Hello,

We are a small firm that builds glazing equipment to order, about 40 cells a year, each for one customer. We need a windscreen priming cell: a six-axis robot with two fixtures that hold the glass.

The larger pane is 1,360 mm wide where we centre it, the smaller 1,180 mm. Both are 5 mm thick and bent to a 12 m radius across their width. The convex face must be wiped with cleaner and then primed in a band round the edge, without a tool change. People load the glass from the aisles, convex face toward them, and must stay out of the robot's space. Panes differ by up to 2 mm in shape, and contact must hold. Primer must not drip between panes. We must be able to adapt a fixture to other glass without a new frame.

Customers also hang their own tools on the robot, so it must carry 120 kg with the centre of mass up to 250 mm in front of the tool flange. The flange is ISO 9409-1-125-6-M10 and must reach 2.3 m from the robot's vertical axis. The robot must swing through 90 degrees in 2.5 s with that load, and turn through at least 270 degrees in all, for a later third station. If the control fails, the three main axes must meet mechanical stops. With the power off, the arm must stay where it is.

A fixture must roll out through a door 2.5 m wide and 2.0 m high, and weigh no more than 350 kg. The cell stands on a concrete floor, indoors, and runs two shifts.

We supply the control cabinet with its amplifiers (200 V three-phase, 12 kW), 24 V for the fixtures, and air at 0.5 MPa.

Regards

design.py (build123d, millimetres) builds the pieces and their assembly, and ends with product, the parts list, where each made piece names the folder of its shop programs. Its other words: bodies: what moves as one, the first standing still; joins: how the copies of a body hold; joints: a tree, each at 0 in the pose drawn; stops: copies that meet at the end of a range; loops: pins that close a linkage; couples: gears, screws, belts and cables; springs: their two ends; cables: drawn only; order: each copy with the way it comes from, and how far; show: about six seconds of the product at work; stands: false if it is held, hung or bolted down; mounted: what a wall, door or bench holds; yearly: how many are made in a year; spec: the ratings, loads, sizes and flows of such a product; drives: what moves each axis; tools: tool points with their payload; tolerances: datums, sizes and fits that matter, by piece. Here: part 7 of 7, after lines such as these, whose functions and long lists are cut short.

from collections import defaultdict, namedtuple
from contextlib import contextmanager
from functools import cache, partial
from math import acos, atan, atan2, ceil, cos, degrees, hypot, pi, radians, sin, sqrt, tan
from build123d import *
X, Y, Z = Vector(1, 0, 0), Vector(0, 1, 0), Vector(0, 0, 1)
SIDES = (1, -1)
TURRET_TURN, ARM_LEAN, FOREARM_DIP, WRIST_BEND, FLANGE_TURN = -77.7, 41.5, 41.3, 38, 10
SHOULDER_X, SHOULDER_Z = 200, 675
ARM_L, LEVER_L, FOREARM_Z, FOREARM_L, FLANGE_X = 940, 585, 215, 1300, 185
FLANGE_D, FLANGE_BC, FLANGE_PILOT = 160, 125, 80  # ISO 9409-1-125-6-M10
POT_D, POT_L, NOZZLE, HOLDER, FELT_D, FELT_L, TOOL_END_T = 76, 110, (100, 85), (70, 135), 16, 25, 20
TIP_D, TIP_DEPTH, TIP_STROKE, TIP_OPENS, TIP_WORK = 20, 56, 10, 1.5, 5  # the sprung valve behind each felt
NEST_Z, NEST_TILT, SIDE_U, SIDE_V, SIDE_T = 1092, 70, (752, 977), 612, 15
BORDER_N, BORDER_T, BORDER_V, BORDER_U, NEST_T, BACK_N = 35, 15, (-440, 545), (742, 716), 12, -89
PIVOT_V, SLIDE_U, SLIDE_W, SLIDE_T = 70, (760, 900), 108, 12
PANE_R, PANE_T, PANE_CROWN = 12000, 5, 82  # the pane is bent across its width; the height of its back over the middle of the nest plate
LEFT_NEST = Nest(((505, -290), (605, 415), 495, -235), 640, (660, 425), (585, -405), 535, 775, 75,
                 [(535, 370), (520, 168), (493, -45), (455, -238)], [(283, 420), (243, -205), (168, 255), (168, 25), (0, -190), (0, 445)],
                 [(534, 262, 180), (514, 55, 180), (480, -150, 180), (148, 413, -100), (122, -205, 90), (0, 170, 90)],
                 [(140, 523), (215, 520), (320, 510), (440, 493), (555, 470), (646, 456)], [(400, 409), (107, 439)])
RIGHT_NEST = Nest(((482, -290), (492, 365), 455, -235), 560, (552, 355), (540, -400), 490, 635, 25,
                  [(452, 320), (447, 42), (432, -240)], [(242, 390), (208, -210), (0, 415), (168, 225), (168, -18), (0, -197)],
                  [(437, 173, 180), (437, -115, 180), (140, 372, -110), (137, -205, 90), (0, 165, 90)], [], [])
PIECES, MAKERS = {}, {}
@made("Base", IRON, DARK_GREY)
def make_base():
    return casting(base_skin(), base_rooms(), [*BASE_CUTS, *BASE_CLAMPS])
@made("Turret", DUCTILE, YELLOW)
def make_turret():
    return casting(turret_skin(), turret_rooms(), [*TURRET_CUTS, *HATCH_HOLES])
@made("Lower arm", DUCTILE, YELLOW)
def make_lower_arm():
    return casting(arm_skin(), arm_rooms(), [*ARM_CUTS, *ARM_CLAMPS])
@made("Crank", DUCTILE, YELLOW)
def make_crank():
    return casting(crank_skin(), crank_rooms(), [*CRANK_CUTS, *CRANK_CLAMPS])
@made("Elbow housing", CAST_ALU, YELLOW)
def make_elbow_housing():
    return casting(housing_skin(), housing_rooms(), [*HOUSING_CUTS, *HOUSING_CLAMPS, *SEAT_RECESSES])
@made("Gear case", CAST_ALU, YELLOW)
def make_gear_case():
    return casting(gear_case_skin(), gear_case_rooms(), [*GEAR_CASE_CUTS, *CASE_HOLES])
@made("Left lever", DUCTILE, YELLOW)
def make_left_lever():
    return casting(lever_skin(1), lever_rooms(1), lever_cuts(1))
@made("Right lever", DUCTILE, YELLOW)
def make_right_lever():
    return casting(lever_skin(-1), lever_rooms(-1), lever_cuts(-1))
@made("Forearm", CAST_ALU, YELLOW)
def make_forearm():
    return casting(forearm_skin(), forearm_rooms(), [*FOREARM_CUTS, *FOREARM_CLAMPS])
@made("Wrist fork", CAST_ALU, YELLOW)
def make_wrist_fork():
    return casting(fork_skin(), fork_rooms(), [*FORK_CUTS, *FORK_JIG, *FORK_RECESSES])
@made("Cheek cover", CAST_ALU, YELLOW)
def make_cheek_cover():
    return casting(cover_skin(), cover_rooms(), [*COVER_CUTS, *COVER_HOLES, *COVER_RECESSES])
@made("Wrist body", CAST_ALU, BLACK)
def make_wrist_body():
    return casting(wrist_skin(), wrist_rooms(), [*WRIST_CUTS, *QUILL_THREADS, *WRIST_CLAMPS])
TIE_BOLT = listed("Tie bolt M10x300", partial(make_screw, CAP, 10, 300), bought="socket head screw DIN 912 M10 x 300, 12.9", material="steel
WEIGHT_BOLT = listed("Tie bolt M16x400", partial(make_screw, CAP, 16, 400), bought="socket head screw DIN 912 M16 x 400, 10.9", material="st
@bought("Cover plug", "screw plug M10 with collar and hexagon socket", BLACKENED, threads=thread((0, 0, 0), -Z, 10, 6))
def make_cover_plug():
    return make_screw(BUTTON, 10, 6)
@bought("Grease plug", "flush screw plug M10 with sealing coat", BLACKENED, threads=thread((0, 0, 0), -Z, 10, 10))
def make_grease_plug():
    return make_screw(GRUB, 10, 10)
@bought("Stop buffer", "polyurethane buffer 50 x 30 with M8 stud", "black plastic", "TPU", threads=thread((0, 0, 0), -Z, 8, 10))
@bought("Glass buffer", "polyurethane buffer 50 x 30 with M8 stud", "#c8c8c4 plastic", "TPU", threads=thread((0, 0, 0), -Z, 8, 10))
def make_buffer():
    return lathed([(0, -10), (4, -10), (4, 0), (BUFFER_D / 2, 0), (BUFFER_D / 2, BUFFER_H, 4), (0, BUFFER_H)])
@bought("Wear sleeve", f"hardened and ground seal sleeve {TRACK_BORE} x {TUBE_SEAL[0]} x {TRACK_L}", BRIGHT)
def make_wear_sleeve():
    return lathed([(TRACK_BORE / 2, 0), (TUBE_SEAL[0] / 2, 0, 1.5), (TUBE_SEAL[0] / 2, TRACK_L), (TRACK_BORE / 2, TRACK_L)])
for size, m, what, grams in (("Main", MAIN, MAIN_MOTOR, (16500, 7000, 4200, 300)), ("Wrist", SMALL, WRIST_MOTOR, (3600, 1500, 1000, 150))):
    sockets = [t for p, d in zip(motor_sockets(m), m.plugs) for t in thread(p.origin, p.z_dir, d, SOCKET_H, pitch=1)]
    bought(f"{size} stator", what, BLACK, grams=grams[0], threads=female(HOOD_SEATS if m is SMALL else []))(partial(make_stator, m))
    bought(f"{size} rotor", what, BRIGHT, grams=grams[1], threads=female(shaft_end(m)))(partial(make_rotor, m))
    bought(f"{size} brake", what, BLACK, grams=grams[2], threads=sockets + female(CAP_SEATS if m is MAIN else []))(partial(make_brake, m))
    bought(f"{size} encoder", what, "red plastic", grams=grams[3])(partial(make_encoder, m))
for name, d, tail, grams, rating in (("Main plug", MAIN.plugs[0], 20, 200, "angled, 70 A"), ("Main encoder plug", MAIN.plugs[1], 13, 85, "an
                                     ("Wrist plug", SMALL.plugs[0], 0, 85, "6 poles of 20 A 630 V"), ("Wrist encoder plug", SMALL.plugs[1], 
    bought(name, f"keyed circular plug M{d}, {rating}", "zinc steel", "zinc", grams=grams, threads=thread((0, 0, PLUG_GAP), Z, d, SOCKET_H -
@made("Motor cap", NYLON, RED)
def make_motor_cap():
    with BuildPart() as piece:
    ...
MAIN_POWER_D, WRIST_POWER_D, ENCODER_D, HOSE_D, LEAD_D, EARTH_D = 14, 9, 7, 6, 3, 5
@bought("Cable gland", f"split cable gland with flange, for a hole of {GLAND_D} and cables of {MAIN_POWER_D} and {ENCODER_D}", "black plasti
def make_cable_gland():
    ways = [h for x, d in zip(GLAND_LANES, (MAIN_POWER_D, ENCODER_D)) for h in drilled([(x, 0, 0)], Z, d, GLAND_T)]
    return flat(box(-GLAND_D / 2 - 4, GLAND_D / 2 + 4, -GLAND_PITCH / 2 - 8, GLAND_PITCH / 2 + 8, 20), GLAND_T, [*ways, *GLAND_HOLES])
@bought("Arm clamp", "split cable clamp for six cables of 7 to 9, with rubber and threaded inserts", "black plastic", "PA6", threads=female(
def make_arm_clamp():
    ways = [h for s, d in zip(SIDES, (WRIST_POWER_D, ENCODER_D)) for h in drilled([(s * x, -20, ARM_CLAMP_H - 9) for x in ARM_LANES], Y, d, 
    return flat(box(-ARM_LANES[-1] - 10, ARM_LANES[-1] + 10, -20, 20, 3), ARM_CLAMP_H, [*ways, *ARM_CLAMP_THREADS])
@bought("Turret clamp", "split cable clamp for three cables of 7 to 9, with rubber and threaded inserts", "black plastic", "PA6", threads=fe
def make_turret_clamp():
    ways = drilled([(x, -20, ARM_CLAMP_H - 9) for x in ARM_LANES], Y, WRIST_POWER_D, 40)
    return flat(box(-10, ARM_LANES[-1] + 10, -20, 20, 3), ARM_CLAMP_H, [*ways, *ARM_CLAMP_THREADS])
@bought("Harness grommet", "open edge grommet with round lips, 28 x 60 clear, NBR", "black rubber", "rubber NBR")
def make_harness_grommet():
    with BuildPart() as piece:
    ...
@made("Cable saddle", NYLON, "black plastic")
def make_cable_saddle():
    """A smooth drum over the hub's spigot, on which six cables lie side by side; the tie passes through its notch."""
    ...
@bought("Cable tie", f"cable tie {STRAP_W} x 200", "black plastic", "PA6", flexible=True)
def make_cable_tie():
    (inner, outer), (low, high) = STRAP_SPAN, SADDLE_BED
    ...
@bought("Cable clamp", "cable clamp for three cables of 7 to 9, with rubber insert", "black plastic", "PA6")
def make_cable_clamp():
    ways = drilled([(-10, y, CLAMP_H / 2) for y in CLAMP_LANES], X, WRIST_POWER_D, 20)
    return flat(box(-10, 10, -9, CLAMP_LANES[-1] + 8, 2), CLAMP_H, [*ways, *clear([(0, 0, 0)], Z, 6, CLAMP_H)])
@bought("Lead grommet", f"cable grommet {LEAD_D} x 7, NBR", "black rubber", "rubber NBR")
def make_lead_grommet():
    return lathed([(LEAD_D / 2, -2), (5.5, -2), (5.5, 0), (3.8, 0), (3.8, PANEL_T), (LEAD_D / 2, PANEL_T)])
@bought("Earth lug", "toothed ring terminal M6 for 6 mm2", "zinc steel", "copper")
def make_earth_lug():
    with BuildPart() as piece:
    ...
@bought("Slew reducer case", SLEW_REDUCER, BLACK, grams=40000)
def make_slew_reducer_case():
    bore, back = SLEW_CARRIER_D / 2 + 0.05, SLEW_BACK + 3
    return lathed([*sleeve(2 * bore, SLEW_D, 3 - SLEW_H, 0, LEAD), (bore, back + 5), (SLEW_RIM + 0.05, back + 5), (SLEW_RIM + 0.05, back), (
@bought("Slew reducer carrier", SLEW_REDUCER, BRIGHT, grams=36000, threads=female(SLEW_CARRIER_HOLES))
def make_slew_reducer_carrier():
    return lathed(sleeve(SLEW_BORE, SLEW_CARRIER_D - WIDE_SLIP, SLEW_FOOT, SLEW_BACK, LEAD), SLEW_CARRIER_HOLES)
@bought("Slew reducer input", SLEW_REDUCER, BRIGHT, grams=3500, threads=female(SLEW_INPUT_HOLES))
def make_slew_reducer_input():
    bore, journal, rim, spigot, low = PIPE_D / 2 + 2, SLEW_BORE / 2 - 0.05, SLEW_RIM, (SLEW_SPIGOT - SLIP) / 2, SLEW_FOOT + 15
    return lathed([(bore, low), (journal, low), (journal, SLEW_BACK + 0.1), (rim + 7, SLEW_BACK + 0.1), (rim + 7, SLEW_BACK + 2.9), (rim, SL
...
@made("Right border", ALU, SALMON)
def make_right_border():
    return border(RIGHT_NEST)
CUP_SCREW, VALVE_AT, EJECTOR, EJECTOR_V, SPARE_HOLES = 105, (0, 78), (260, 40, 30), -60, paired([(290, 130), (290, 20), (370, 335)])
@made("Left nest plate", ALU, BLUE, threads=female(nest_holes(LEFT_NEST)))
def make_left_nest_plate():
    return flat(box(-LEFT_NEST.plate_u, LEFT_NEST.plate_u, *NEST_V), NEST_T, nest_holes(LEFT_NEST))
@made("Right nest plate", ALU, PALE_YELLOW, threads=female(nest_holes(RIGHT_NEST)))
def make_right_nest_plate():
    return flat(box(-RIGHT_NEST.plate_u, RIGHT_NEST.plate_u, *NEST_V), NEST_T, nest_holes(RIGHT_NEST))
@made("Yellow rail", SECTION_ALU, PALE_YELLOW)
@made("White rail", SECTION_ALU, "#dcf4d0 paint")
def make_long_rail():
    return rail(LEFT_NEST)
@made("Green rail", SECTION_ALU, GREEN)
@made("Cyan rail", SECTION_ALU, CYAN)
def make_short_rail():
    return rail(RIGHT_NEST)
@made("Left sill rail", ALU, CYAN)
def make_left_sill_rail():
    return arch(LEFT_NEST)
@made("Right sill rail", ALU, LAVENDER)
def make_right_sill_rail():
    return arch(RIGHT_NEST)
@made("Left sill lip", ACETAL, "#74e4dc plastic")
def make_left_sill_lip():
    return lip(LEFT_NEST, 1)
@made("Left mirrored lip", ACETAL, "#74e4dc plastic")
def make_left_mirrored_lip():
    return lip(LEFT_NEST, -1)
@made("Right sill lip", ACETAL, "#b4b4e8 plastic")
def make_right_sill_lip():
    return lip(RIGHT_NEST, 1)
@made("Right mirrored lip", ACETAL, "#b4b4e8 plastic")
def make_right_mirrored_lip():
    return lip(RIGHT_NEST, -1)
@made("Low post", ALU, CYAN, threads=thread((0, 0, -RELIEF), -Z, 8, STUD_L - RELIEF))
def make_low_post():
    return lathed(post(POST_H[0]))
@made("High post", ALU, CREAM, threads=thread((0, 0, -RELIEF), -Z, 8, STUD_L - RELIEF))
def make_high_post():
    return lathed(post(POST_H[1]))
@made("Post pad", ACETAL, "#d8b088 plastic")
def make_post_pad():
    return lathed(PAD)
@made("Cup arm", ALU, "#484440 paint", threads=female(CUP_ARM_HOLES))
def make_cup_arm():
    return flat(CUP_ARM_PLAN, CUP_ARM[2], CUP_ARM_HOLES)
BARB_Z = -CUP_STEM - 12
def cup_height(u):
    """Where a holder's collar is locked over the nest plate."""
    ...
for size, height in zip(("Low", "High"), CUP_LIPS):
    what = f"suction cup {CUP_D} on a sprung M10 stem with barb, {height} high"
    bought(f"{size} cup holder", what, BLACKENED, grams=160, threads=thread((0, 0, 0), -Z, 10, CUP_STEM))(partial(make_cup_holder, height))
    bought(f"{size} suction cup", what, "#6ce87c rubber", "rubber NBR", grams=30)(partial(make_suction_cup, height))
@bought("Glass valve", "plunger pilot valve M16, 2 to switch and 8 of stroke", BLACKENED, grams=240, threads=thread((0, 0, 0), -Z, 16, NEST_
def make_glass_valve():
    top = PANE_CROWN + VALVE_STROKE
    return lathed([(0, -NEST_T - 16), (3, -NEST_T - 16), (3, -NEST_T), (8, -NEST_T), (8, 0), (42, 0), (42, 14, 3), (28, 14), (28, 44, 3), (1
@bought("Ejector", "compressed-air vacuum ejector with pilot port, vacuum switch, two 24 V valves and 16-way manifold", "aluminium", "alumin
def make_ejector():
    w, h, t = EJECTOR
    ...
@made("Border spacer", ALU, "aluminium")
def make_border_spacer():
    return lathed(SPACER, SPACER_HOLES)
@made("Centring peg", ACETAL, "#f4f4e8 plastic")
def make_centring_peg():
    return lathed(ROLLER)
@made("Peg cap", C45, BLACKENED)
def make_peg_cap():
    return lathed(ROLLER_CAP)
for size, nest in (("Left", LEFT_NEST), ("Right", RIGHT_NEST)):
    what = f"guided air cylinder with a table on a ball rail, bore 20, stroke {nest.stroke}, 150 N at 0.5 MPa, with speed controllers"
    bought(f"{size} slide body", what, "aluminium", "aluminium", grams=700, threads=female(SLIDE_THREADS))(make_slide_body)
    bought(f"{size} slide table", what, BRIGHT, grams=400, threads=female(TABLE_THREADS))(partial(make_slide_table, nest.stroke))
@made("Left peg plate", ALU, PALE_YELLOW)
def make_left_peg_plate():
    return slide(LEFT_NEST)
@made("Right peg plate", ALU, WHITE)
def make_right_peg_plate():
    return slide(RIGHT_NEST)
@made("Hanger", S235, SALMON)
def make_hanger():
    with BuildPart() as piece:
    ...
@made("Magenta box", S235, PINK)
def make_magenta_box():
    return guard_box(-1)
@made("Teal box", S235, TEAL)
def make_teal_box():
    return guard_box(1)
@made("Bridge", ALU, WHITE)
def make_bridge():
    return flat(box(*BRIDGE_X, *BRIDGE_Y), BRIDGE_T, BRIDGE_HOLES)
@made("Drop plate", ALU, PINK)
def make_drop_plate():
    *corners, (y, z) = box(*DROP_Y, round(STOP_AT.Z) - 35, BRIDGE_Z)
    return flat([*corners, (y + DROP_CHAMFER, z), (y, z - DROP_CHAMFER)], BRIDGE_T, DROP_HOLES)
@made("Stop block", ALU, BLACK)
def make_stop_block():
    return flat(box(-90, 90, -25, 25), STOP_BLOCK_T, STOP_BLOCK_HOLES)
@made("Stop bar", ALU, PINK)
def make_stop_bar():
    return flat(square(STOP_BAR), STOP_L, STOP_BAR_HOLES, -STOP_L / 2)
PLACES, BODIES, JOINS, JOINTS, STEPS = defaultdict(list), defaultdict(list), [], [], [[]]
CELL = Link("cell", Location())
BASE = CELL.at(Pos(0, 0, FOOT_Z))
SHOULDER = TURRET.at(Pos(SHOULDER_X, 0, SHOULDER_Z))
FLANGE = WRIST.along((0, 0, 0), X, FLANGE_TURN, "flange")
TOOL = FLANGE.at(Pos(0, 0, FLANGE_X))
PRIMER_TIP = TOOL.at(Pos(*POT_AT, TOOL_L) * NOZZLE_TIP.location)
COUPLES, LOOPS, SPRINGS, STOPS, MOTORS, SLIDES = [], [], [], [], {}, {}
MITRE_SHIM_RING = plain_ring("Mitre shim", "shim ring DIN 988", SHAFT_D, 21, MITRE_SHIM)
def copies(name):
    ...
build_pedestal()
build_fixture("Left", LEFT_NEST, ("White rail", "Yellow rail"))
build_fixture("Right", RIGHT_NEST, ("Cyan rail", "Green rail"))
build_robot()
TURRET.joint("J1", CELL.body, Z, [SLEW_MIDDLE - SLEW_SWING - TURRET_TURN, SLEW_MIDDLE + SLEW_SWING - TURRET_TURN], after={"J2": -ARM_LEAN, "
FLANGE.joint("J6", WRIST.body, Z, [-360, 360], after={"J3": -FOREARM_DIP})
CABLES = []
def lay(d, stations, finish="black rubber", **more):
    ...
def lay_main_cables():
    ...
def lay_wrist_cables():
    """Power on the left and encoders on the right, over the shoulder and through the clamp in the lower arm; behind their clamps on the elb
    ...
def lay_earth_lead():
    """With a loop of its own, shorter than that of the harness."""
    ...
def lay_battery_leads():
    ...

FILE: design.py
def lay_hoses(side_name, nest):
    """From the ejector's manifold to each cup, to the valve, and to both ends of each slide."""
    face, back = CELL.at(STATIONS[side_name] * NEST * Pos(0, 0, BORDER_N)), -NEST_T - EJECTOR[2]
    ends = [(*VALVE_AT, -NEST_T - 16), *((u, v, cup_height(u) + BARB_Z) for u, v, _ in paired(nest.cups)), *((s * u, PIVOT_V, -BORDER_N) for u in SLIDE_PORT_U for s in SIDES)]
    for k, end in enumerate(sorted(ends)):
        port = Vector(14 * (k - (len(ends) - 1) / 2), EJECTOR_V, back)
        run = Vector(end[0] - port.X, end[1] - port.Y, 0).normalized()
        deep = Z * (back - (46 if abs(end[0]) > SIDE_U[0] else 26))
        lay(HOSE_D, [(face, port, -Z), (face, port - Z * back + deep + run * 28, run), (face, Vector(end[:2]) + deep - run * 28, run), (face, end, Z)], "blue plastic")


lay_main_cables()
lay_wrist_cables()
lay_earth_lead()
lay_battery_leads()
lay_hoses("Left", LEFT_NEST)
lay_hoses("Right", RIGHT_NEST)

if __name__ == "__main__":
    assembly = Compound(children=[
        *copies("Anchor plate"),  # Anchor plate
        *copies("Leg"),  # Leg
        *copies("Sole plate"),  # Sole plate
        *copies("Column"),  # Column
        *copies("Web"),  # Web
        *copies("Rib"),  # Rib
        *copies("Deck"),  # Deck
        *copies("Sill"),  # Sill
        *copies("Rear post"),  # Rear post
        *copies("Front post"),  # Front post
        *copies("Countersunk screw M8x35"),  # Countersunk screw M8x35
        *copies("First rung"),  # First rung
        *copies("Gusset"),  # Gusset
        *copies("Slot nut"),  # Slot nut
        *copies("Button screw M8x16"),  # Button screw M8x16
        *copies("Second rung"),  # Second rung
        *copies("Third rung"),  # Third rung
        *copies("Top rung"),  # Top rung
        *copies("Button screw M8x60"),  # Button screw M8x60
        *copies("Slant"),  # Slant
        *copies("Tie plate"),  # Tie plate
        *copies("Brown stop"),  # Brown stop
        *copies("Button screw M8x22"),  # Button screw M8x22
        *copies("Cross bar"),  # Cross bar
        *copies("Pink stop"),  # Pink stop
        *copies("Top bar"),  # Top bar
        *copies("Stub"),  # Stub
        *copies("Inner post"),  # Inner post
        *copies("Shelf"),  # Shelf
        *copies("Riser"),  # Riser
        *copies("Button screw M8x30"),  # Button screw M8x30
        *copies("Left beam plate"),  # Left beam plate
        *copies("Left beam post"),  # Left beam post
        *copies("Castor fork"),  # Castor fork
        *copies("Castor wheel"),  # Castor wheel
        *copies("Screw M8x16"),  # Screw M8x16
        *copies("Button screw M8x25"),  # Button screw M8x25
        *copies("White side plate"),  # White side plate
        *copies("Brown lock block"),  # Brown lock block
        *copies("Screw M8x30"),  # Screw M8x30
        *copies("Left slide body"),  # Left slide body
        *copies("Left slide table"),  # Left slide table
        *copies("Screw M8x25"),  # Screw M8x25
        *copies("Left peg plate"),  # Left peg plate
        *copies("Button screw M6x20"),  # Button screw M6x20
        *copies("Centring peg"),  # Centring peg
        *copies("Peg cap"),  # Peg cap
        *copies("Screw M10x130"),  # Screw M10x130
        *copies("Cream side plate"),  # Cream side plate
        *copies("Pink lock block"),  # Pink lock block
        *copies("Left border"),  # Left border
        *copies("Left nest plate"),  # Left nest plate
        *copies("Screw M6x25"),  # Screw M6x25
        *copies("Low post"),  # Low post
        *copies("Lock nut M8"),  # Lock nut M8
        *copies("Post pad"),  # Post pad
        *copies("High post"),  # High post
        *copies("Glass valve"),  # Glass valve
        *copies("Cup arm"),  # Cup arm
        *copies("Lock nut M10"),  # Lock nut M10
        *copies("Low cup holder"),  # Low cup holder
        *copies("Low suction cup"),  # Low suction cup
        *copies("High cup holder"),  # High cup holder
        *copies("High suction cup"),  # High suction cup
        *copies("Dowel 8x50"),  # Dowel 8x50
        *copies("Ejector"),  # Ejector
        *copies("Screw M6x40"),  # Screw M6x40
        *copies("White rail"),  # White rail
        *copies("Button screw M6x25"),  # Button screw M6x25
        *copies("Yellow rail"),  # Yellow rail
        *copies("Left sill rail"),  # Left sill rail
        *copies("Left sill lip"),  # Left sill lip
        *copies("Screw M6x70"),  # Screw M6x70
        *copies("Left mirrored lip"),  # Left mirrored lip
        *copies("Hanger"),  # Hanger
        *copies("Screw M6x20"),  # Screw M6x20
        *copies("Teal box"),  # Teal box
        *copies("Button screw M6x10"),  # Button screw M6x10
        *copies("Magenta box"),  # Magenta box
        *copies("Bridge"),  # Bridge
        *copies("Drop plate"),  # Drop plate
        *copies("Stop block"),  # Stop block
        *copies("Stop bar"),  # Stop bar
        *copies("Screw M8x65"),  # Screw M8x65
        *copies("Glass buffer"),  # Glass buffer
        *copies("Button screw M8x35"),  # Button screw M8x35
        *copies("Dock block"),  # Dock block
        *copies("Dock bar"),  # Dock bar
        *copies("Screw M8x50"),  # Screw M8x50
        *copies("Screw M10x80"),  # Screw M10x80
        *copies("Right beam plate"),  # Right beam plate
        *copies("Right beam post"),  # Right beam post
        *copies("Right slide body"),  # Right slide body
        *copies("Right slide table"),  # Right slide table
        *copies("Right peg plate"),  # Right peg plate
        *copies("Right border"),  # Right border
        *copies("Right nest plate"),  # Right nest plate
        *copies("Cyan rail"),  # Cyan rail
        *copies("Green rail"),  # Green rail
        *copies("Right sill rail"),  # Right sill rail
        *copies("Right sill lip"),  # Right sill lip
        *copies("Right mirrored lip"),  # Right mirrored lip
        *copies("Border spacer"),  # Border spacer
        *copies("Base"),  # Base
        *copies("Earth lug"),  # Earth lug
        *copies("Screw M6x12"),  # Screw M6x12
        *copies("Slew block"),  # Slew block
        *copies("Screw M20x90"),  # Screw M20x90
        *copies("Stop buffer"),  # Stop buffer
        *copies("Dowel 5x12"),  # Dowel 5x12
        *copies("Guide bracket"),  # Guide bracket
        *copies("Bundle guide"),  # Bundle guide
        *copies("Screw with thread lock M6x16"),  # Screw with thread lock M6x16
        *copies("Panel gasket"),  # Panel gasket
        *copies("Connector panel"),  # Connector panel
        *copies("Power socket"),  # Power socket
        *copies("Screw M4x8"),  # Screw M4x8
        *copies("Wrist socket"),  # Wrist socket
        *copies("Signal socket"),  # Signal socket
        *copies("Lead grommet"),  # Lead grommet
        *copies("Battery box"),  # Battery box
        *copies("Screw M4x12"),  # Screw M4x12
        *copies("Board spacer"),  # Board spacer
        *copies("Backup board"),  # Backup board
        *copies("Screw M3x6"),  # Screw M3x6
        *copies("Clamp post"),  # Clamp post
        *copies("Screw M6x16"),  # Screw M6x16
        *copies("Harness clamp"),  # Harness clamp
        *copies("Button screw M6x35"),  # Button screw M6x35
        *copies("Screw M5x16"),  # Screw M5x16
        *copies("Table"),  # Table
        *copies("Grease plug"),  # Grease plug
        *copies("Cable pipe"),  # Cable pipe
        *copies("Main stator"),  # Main stator
        *copies("Main rotor"),  # Main rotor
        *copies("Main brake"),  # Main brake
        *copies("Main encoder"),  # Main encoder
        *copies("Main plug"),  # Main plug
        *copies("Main encoder plug"),  # Main encoder plug
        *copies("Slew pinion"),  # Slew pinion
        *copies("End washer"),  # End washer
        *copies("Screw M10x25"),  # Screw M10x25
        *copies("Tie bolt M10x300"),  # Tie bolt M10x300
        *copies("Motor cap"),  # Motor cap
        *copies("Slew reducer case"),  # Slew reducer case
        *copies("Slew reducer carrier"),  # Slew reducer carrier
        *copies("Slew reducer input"),  # Slew reducer input
        *copies("Slew wheel"),  # Slew wheel
        *copies("Seal 100x130"),  # Seal 100x130
        *copies("Dowel 12x55"),  # Dowel 12x55
        *copies("Diamond pin 12x26"),  # Diamond pin 12x26
        *copies("Screw M12x70"),  # Screw M12x70
        *copies("Turret"),  # Turret
        *copies("Screw M12x100"),  # Screw M12x100
        *copies("Harness grommet"),  # Harness grommet
        *copies("Turret clamp"),  # Turret clamp
        *copies("Clamp bracket"),  # Clamp bracket
        *copies("Bundle clamp"),  # Bundle clamp
        *copies("Back cover"),  # Back cover
        *copies("Button screw M6x12"),  # Button screw M6x12
        *copies("Buffer strip 15"),  # Buffer strip 15
        *copies("Slew dog"),  # Slew dog
        *copies("Screw M16x80"),  # Screw M16x80
        *copies("Hatch lid"),  # Hatch lid
        *copies("Hatch frame"),  # Hatch frame
        *copies("Button screw M5x25"),  # Button screw M5x25
        *copies("Cable gland"),  # Cable gland
        *copies("Button screw M5x20"),  # Button screw M5x20
        *copies("Lug pin"),  # Lug pin
        *copies("Button screw M10x20"),  # Button screw M10x20
        *copies("Screw M16x60"),  # Screw M16x60
        *copies("Screw M20x45"),  # Screw M20x45
        *copies("Lower arm"),  # Lower arm
        *copies("Buffer strip 30"),  # Buffer strip 30
        *copies("Arm clamp"),  # Arm clamp
        *copies("Countersunk screw M6x35"),  # Countersunk screw M6x35
        *copies("Cable saddle"),  # Cable saddle
        *copies("Cable tie"),  # Cable tie
        *copies("Bearing 6020 inner ring"),  # Bearing 6020 inner ring
        *copies("Bearing 6020 outer ring"),  # Bearing 6020 outer ring
        *copies("Crank"),  # Crank
        *copies("Diamond pin 10x30"),  # Diamond pin 10x30
        *copies("Arm reducer case"),  # Arm reducer case
        *copies("Arm reducer carrier"),  # Arm reducer carrier
        *copies("Motor plate"),  # Motor plate
        *copies("Arm reducer input gear"),  # Arm reducer input gear
        *copies("Screw M10x40"),  # Screw M10x40
        *copies("Elbow housing"),  # Elbow housing
        *copies("Bearing 61906 inner ring"),  # Bearing 61906 inner ring
        *copies("Bearing 61906 outer ring"),  # Bearing 61906 outer ring
        *copies("Forearm"),  # Forearm
        *copies("Wear sleeve"),  # Wear sleeve
        *copies("Seal 230x260"),  # Seal 230x260
        *copies("Bearing 61840 inner ring"),  # Bearing 61840 inner ring
        *copies("Bearing 61840 outer ring"),  # Bearing 61840 outer ring
        *copies("Roll reducer case"),  # Roll reducer case
        *copies("Roll reducer carrier"),  # Roll reducer carrier
        *copies("Roll reducer input"),  # Roll reducer input
        *copies("Screw M10x140"),  # Screw M10x140
        *copies("Roll sleeve"),  # Roll sleeve
        *copies("Key 12x6x32"),  # Key 12x6x32
        *copies("Bearing 61815 inner ring"),  # Bearing 61815 inner ring
        *copies("Bearing 61815 outer ring"),  # Bearing 61815 outer ring
        *copies("Bearing keeper"),  # Bearing keeper
        *copies("Button screw M5x12"),  # Button screw M5x12
        *copies("Roll wheel"),  # Roll wheel
        *copies("Set screw M6x8"),  # Set screw M6x8
        *copies("Idler pin"),  # Idler pin
        *copies("Idler"),  # Idler
        *copies("Bearing 6205 inner ring"),  # Bearing 6205 inner ring
        *copies("Bearing 6205 outer ring"),  # Bearing 6205 outer ring
        *copies("Shaft washer"),  # Shaft washer
        *copies("Button screw M6x16"),  # Button screw M6x16
        *copies("Bearing 6008 inner ring"),  # Bearing 6008 inner ring
        *copies("Bearing 6008 outer ring"),  # Bearing 6008 outer ring
        *copies("Bend tube"),  # Bend tube
        *copies("Support ring"),  # Support ring
        *copies("Steady bush"),  # Steady bush
        *copies("Steady sleeve"),  # Steady sleeve
        *copies("Bearing 61908 inner ring"),  # Bearing 61908 inner ring
        *copies("Bearing 61908 outer ring"),  # Bearing 61908 outer ring
        *copies("Key 8x5x22"),  # Key 8x5x22
        *copies("Bend wheel"),  # Bend wheel
        *copies("Mitre spacer"),  # Mitre spacer
        *copies("Tube mitre gear"),  # Tube mitre gear
        *copies("Twist shaft"),  # Twist shaft
        *copies("Bearing 6903 inner ring"),  # Bearing 6903 inner ring
        *copies("Bearing 6903 outer ring"),  # Bearing 6903 outer ring
        *copies("Mitre shim"),  # Mitre shim
        *copies("Key 5x5x14"),  # Key 5x5x14
        *copies("Twist mitre gear"),  # Twist mitre gear
        *copies("Set screw M5x8"),  # Set screw M5x8
        *copies("Key 5x5x20"),  # Key 5x5x20
        *copies("Twist wheel"),  # Twist wheel
        *copies("Dowel 8x24"),  # Dowel 8x24
        *copies("Gear case"),  # Gear case
        *copies("Wrist stator"),  # Wrist stator
        *copies("Wrist rotor"),  # Wrist rotor
        *copies("Wrist brake"),  # Wrist brake
        *copies("Wrist encoder"),  # Wrist encoder
        *copies("Wrist plug"),  # Wrist plug
        *copies("Wrist encoder plug"),  # Wrist encoder plug
        *copies("Twist pinion"),  # Twist pinion
        *copies("Screw M6x22"),  # Screw M6x22
        *copies("Roll pinion"),  # Roll pinion
        *copies("Bend pinion"),  # Bend pinion
        *copies("Button screw M6x40"),  # Button screw M6x40
        *copies("Idler stud"),  # Idler stud
        *copies("Bend idler"),  # Bend idler
        *copies("Bearing 6005 inner ring"),  # Bearing 6005 inner ring
        *copies("Bearing 6005 outer ring"),  # Bearing 6005 outer ring
        *copies("Idler circlip"),  # Idler circlip
        *copies("Stud washer"),  # Stud washer
        *copies("Screw M10x60"),  # Screw M10x60
        *copies("Cable clamp"),  # Cable clamp
        *copies("Motor hood"),  # Motor hood
        *copies("Hood cap"),  # Hood cap
        *copies("Tapping screw"),  # Tapping screw
        *copies("Screw M5x12"),  # Screw M5x12
        *copies("Wrist fork"),  # Wrist fork
        *copies("Screw M10x50"),  # Screw M10x50
        *copies("Crotch gasket"),  # Crotch gasket
        *copies("Crotch cover"),  # Crotch cover
        *copies("Screw M5x20"),  # Screw M5x20
        *copies("Wrist body"),  # Wrist body
        *copies("Diamond pin 8x20"),  # Diamond pin 8x20
        *copies("Twist reducer input shaft"),  # Twist reducer input shaft
        *copies("Bearing 6003 inner ring"),  # Bearing 6003 inner ring
        *copies("Bearing 6003 outer ring"),  # Bearing 6003 outer ring
        *copies("Twist quill"),  # Twist quill
        *copies("Button screw M5x16"),  # Button screw M5x16
        *copies("Twist reducer case"),  # Twist reducer case
        *copies("Twist reducer carrier"),  # Twist reducer carrier
        *copies("Screw M6x55"),  # Screw M6x55
        *copies("Tool flange"),  # Tool flange
        *copies("Bend reducer case"),  # Bend reducer case
        *copies("Bend reducer carrier"),  # Bend reducer carrier
        *copies("Screw M6x45"),  # Screw M6x45
        *copies("Bearing 61914 inner ring"),  # Bearing 61914 inner ring
        *copies("Bearing 61914 outer ring"),  # Bearing 61914 outer ring
        *copies("Cartridge"),  # Cartridge
        *copies("Seal 17x30"),  # Seal 17x30
        *copies("Bend cross shaft"),  # Bend cross shaft
        *copies("Pulley"),  # Pulley
        *copies("Set screw M5x12"),  # Set screw M5x12
        *copies("Bend mitre gear"),  # Bend mitre gear
        *copies("Bend plate"),  # Bend plate
        *copies("Open pulley"),  # Open pulley
        *copies("Bend reducer input gear"),  # Bend reducer input gear
        *copies("Screw M8x40"),  # Screw M8x40
        *copies("Twist cross shaft"),  # Twist cross shaft
        *copies("Belt"),  # Belt
        *copies("Tensioner sleeve"),  # Tensioner sleeve
        *copies("Tensioner roller"),  # Tensioner roller
        *copies("Cheek cover"),  # Cheek cover
        *copies("Cover plug"),  # Cover plug
        *copies("Hardened dowel 16x40"),  # Hardened dowel 16x40
        *copies("Right lever"),  # Right lever
        *copies("Countersunk screw M12x45"),  # Countersunk screw M12x45
        *copies("Link rod"),  # Link rod
        *copies("Bearing 3208 inner ring"),  # Bearing 3208 inner ring
        *copies("Bearing 3208 outer ring"),  # Bearing 3208 outer ring
        *copies("Left lever"),  # Left lever
        *copies("Rod pin"),  # Rod pin
        *copies("Lever cup"),  # Lever cup
        *copies("Pin cup"),  # Pin cup
        *copies("Screw M16x40"),  # Screw M16x40
        *copies("Rod spacer"),  # Rod spacer
        *copies("Elbow shaft"),  # Elbow shaft
        *copies("Locking cones"),  # Locking cones
        *copies("Elbow spacer"),  # Elbow spacer
        *copies("Seal 72x95"),  # Seal 72x95
        *copies("Bearing 32212 inner ring"),  # Bearing 32212 inner ring
        *copies("Bearing 32212 outer ring"),  # Bearing 32212 outer ring
        *copies("Elbow end plate"),  # Elbow end plate
        *copies("Countersunk screw M10x35"),  # Countersunk screw M10x35
        *copies("Elbow shim"),  # Elbow shim
        *copies("Elbow cap"),  # Elbow cap
        *copies("Dowel 16x36"),  # Dowel 16x36
        *copies("Left weight"),  # Left weight
        *copies("Right weight"),  # Right weight
        *copies("Tie bolt M16x400"),  # Tie bolt M16x400
        *copies("Screw M16x180"),  # Screw M16x180
        *copies("Can"),  # Can
        *copies("Can head"),  # Can head
        *copies("Can eye"),  # Can eye
        *copies("Bush"),  # Bush
        *copies("Plunger"),  # Plunger
        *copies("Piston"),  # Piston
        *copies("Balancer spring"),  # Balancer spring
        *copies("Can end"),  # Can end
        *copies("Button screw M10x25"),  # Button screw M10x25
        *copies("Set screw M16x50"),  # Set screw M16x50
        *copies("Plunger eye"),  # Plunger eye
        *copies("Diamond pin 10x24"),  # Diamond pin 10x24
        *copies("Tool adapter"),  # Tool adapter
        *copies("Head plate"),  # Head plate
        *copies("Nozzle block"),  # Nozzle block
        *copies("Screw M6x30"),  # Screw M6x30
        *copies("Primer pot"),  # Primer pot
        *copies("Tip valve body"),  # Tip valve body
        *copies("Tip valve plunger"),  # Tip valve plunger
        *copies("Tip valve spring"),  # Tip valve spring
        *copies("Felt tip"),  # Felt tip
        *copies("Tool plate"),  # Tool plate
        *copies("Cleaner holder"),  # Cleaner holder
        *copies("Edge guard"),  # Edge guard
    ])


def drive(axis, rated, speed, **more):
    return {"joint": axis, "by": MOTORS[axis][2], "rated": rated, "peak": 2.5 * rated, "speed": speed, "brake": True, **more}


def move(angles, seconds, pressed=0, steady=False):
    return {"move": {**{f"J{k}": angle for k, angle in enumerate(angles, 1)}, "primer tip": -pressed}, "seconds": seconds, "steady": steady}


def felt_pose(side_name, u, v, lift=0):
    """Axes 1 to 6 that stand the pressed felt square on the pane, or so far above it."""
    glass = STATIONS[side_name] * NEST * Pos(u, v, BORDER_N + pane_back(u) + PANE_T) * Rot(0, degrees(u / PANE_R), 0)
    tool = glass * Pos(0, 0, FELT_Z + FELT_L - TIP_WORK + lift) * Rot(180, 0, 0) * PRIMER_TIP.place.inverse() * FLANGE.place
    centre, reach = tool.position, hypot(FOREARM_L, FOREARM_Z)
    x, z = hypot(centre.X, centre.Y) - SHOULDER_X, centre.Z - SHOULDER.place.position.Z
    corner = lambda near, far: acos((near ** 2 + x ** 2 + z ** 2 - far ** 2) / (2 * near * hypot(x, z)))
    turn, lean, dip = map(degrees, (atan2(centre.Y, centre.X), atan2(x, z) - corner(ARM_L, reach), corner(reach, ARM_L) - atan2(z, x) + atan2(FOREARM_Z, FOREARM_L)))
    hand = Plane((Rot(0, 0, turn) * Rot(0, dip, 0)).inverse() * tool)
    roll, bend = degrees(atan2(hand.z_dir.Y, -hand.z_dir.Z)), degrees(acos(hand.z_dir.X))
    twist = degrees(atan2(hand.x_dir.X, hand.y_dir.X))
    return [round(angle, 3) for angle in (turn - TURRET_TURN, lean - ARM_LEAN, dip - FOREARM_DIP, roll, bend - WRIST_BEND, twist - FLANGE_TURN)]


def prime(side_name, track):
    """The felt comes down on the glass, follows its edge in short steps, and lifts off."""
    corners = [Vector(p) for p in track]
    steps = [a + (b - a) * (k + 1) / count for a, b in zip(corners, corners[1:]) for count in [ceil((b - a).length / TRACK_STEP)] for k in range(count)]
    above = lambda point, lift, seconds: move(felt_pose(side_name, *point, lift), seconds)
    return [above(track[0], APPROACH, 0.6), above(track[0], TIP_WORK, 0.2), *(move(felt_pose(side_name, p.X, p.Y), 0.05, TIP_WORK, True) for p in (corners[0], *steps)),
            above(track[-1], TIP_WORK, 0.05), above(track[-1], APPROACH, 0.15)]


# The pegs centre both panes and draw back; the felt goes once round the edge of the left pane, up and across, and down the edge of the right one
TRACK_STEP, APPROACH = 80, 60
LEFT_HALF = [(0, -263), (200, -273), (400, -285), (590, -290), (640, -150), (657, 70), (685, 430), (490, 460), (295, 480), (0, 490)]
LEFT_TRACK = [*LEFT_HALF, *((-u, v) for u, v in LEFT_HALF[-2::-1])]
RIGHT_TRACK = [(-566, 390), (-566, 200), (-560, -120)]
ACROSS = [(-12, 6, -35, 0, 72, -7), (34, -38, -50, -40, 45, 0)]
CYCLE = [{"move": {name: stroke for name, (stroke, _) in SLIDES.items()}, "seconds": 0.5}, {"move": dict.fromkeys(SLIDES, 0), "seconds": 0.5},
         *prime("Left", LEFT_TRACK), *(move(angles, 0.55) for angles in ACROSS), *prime("Right", RIGHT_TRACK)]

ROBOT_KG, PEDESTAL_KG, FIXTURE_KG, TOOL_KG = 1550, 720, 300, 12

product = {
    "name": "Windscreen priming cell with a 120 kg parallelogram robot",
    "yearly": 40,
    "pieces": PIECES,
    "bodies": {"cell": BODIES["cell"], **BODIES},
    "joins": JOINS,
    "tolerances": {"together": [["Left lever", "Elbow housing"], ["Right lever", "Elbow housing"]]},
    "joints": JOINTS,
    "loops": LOOPS,
    "couples": COUPLES,
    "springs": SPRINGS,
    "stops": STOPS,
    "drives": [drive("J1", 3130, 90), drive("J2", 4600, 90), drive("J3", 4600, 90), drive("J4", 840, 120), drive("J5", 600, 120, **{"with": "J4"}),
               drive("J6", 340, 180, **{"with": "J5"}),  # rated by its reducer; its motor turns with axis 4 as well
               *({"joint": name, "by": parts, "rated": 150, "peak": 150, "speed": 150} for name, (_, parts) in SLIDES.items())],
    "tools": [{"on": "Tool flange-1", "at": TOOL.point(), "payload_kg": 120}],
    # The cabinet holds the breakers, the amplifiers and the two-channel stop with the fence's gate switch, which cuts their supply and drops all brakes. It plugs into the base.
    # Motor rail: 200 V three-phase from six amplifiers.
    #   J1 to J3: 27 A rated and 68 A peak, each by its own power socket and M40 plug (70 A a pole) and a 14 mm cable (4 x 4 mm2 and 2 x 0.5 mm2).
    #   J4 to J6: 7 A rated and 18 A peak, by the wrist socket (20 A a pole) and a 9 mm cable each (4 x 1 mm2 and 2 x 0.5 mm2).
    # Earth: the fourth core of each motor's cable bonds its frame and link; a 6 mm2 lead bonds the base to the first power socket's earth pole.
    # Brake rail: 90 V DC, 0.5 A a brake, from the cabinet's brake relay, on the pair in each motor's cable.
    # Encoder rail: 5 V, 0.3 A an encoder, from the servo board, by the signal socket and a shielded 7 mm cable each, with the serial line.
    # Backup rail: 6 V, 0.2 mA an encoder, from the battery box through the backup board's 200 mA fuse and diode, by a 3 mm lead to each encoder's poles of the signal socket.
    # Air: 0.5 MPa to each ejector's plug. One of its valves closes the pegs; the pane presses the pilot valve, and through the other vacuum reaches the cups by 6 mm hoses.
    # Fixture rail: 24 V, 0.3 A, from the cabinet's I/O to each ejector's socket, for its two valves and the vacuum switch that tells the controller that a pane is held.
    "cables": CABLES,
    "order": STEPS[0],
    "show": CYCLE,
    "spec": {"grams": 1000 * (ROBOT_KG + PEDESTAL_KG + 2 * FIXTURE_KG + TOOL_KG), "volts": 200, "watts": 12000, "mates": [["Tool flange-1", f"PCD {FLANGE_BC}"]],
             "flows": [{"of": "primer", "bar": 0.02, "in": TOOL.point((*POT_AT, HEAD_Z0 - 10)), "out": PRIMER_TIP.point((0, 0, FELT_Z - 8)), "bore": 1,
                        "open": {"primer tip": -TIP_WORK}, "shut": {"primer tip": 0}}]},
    "stands": False,
    "mounted": ["Anchor plate-1"],
}
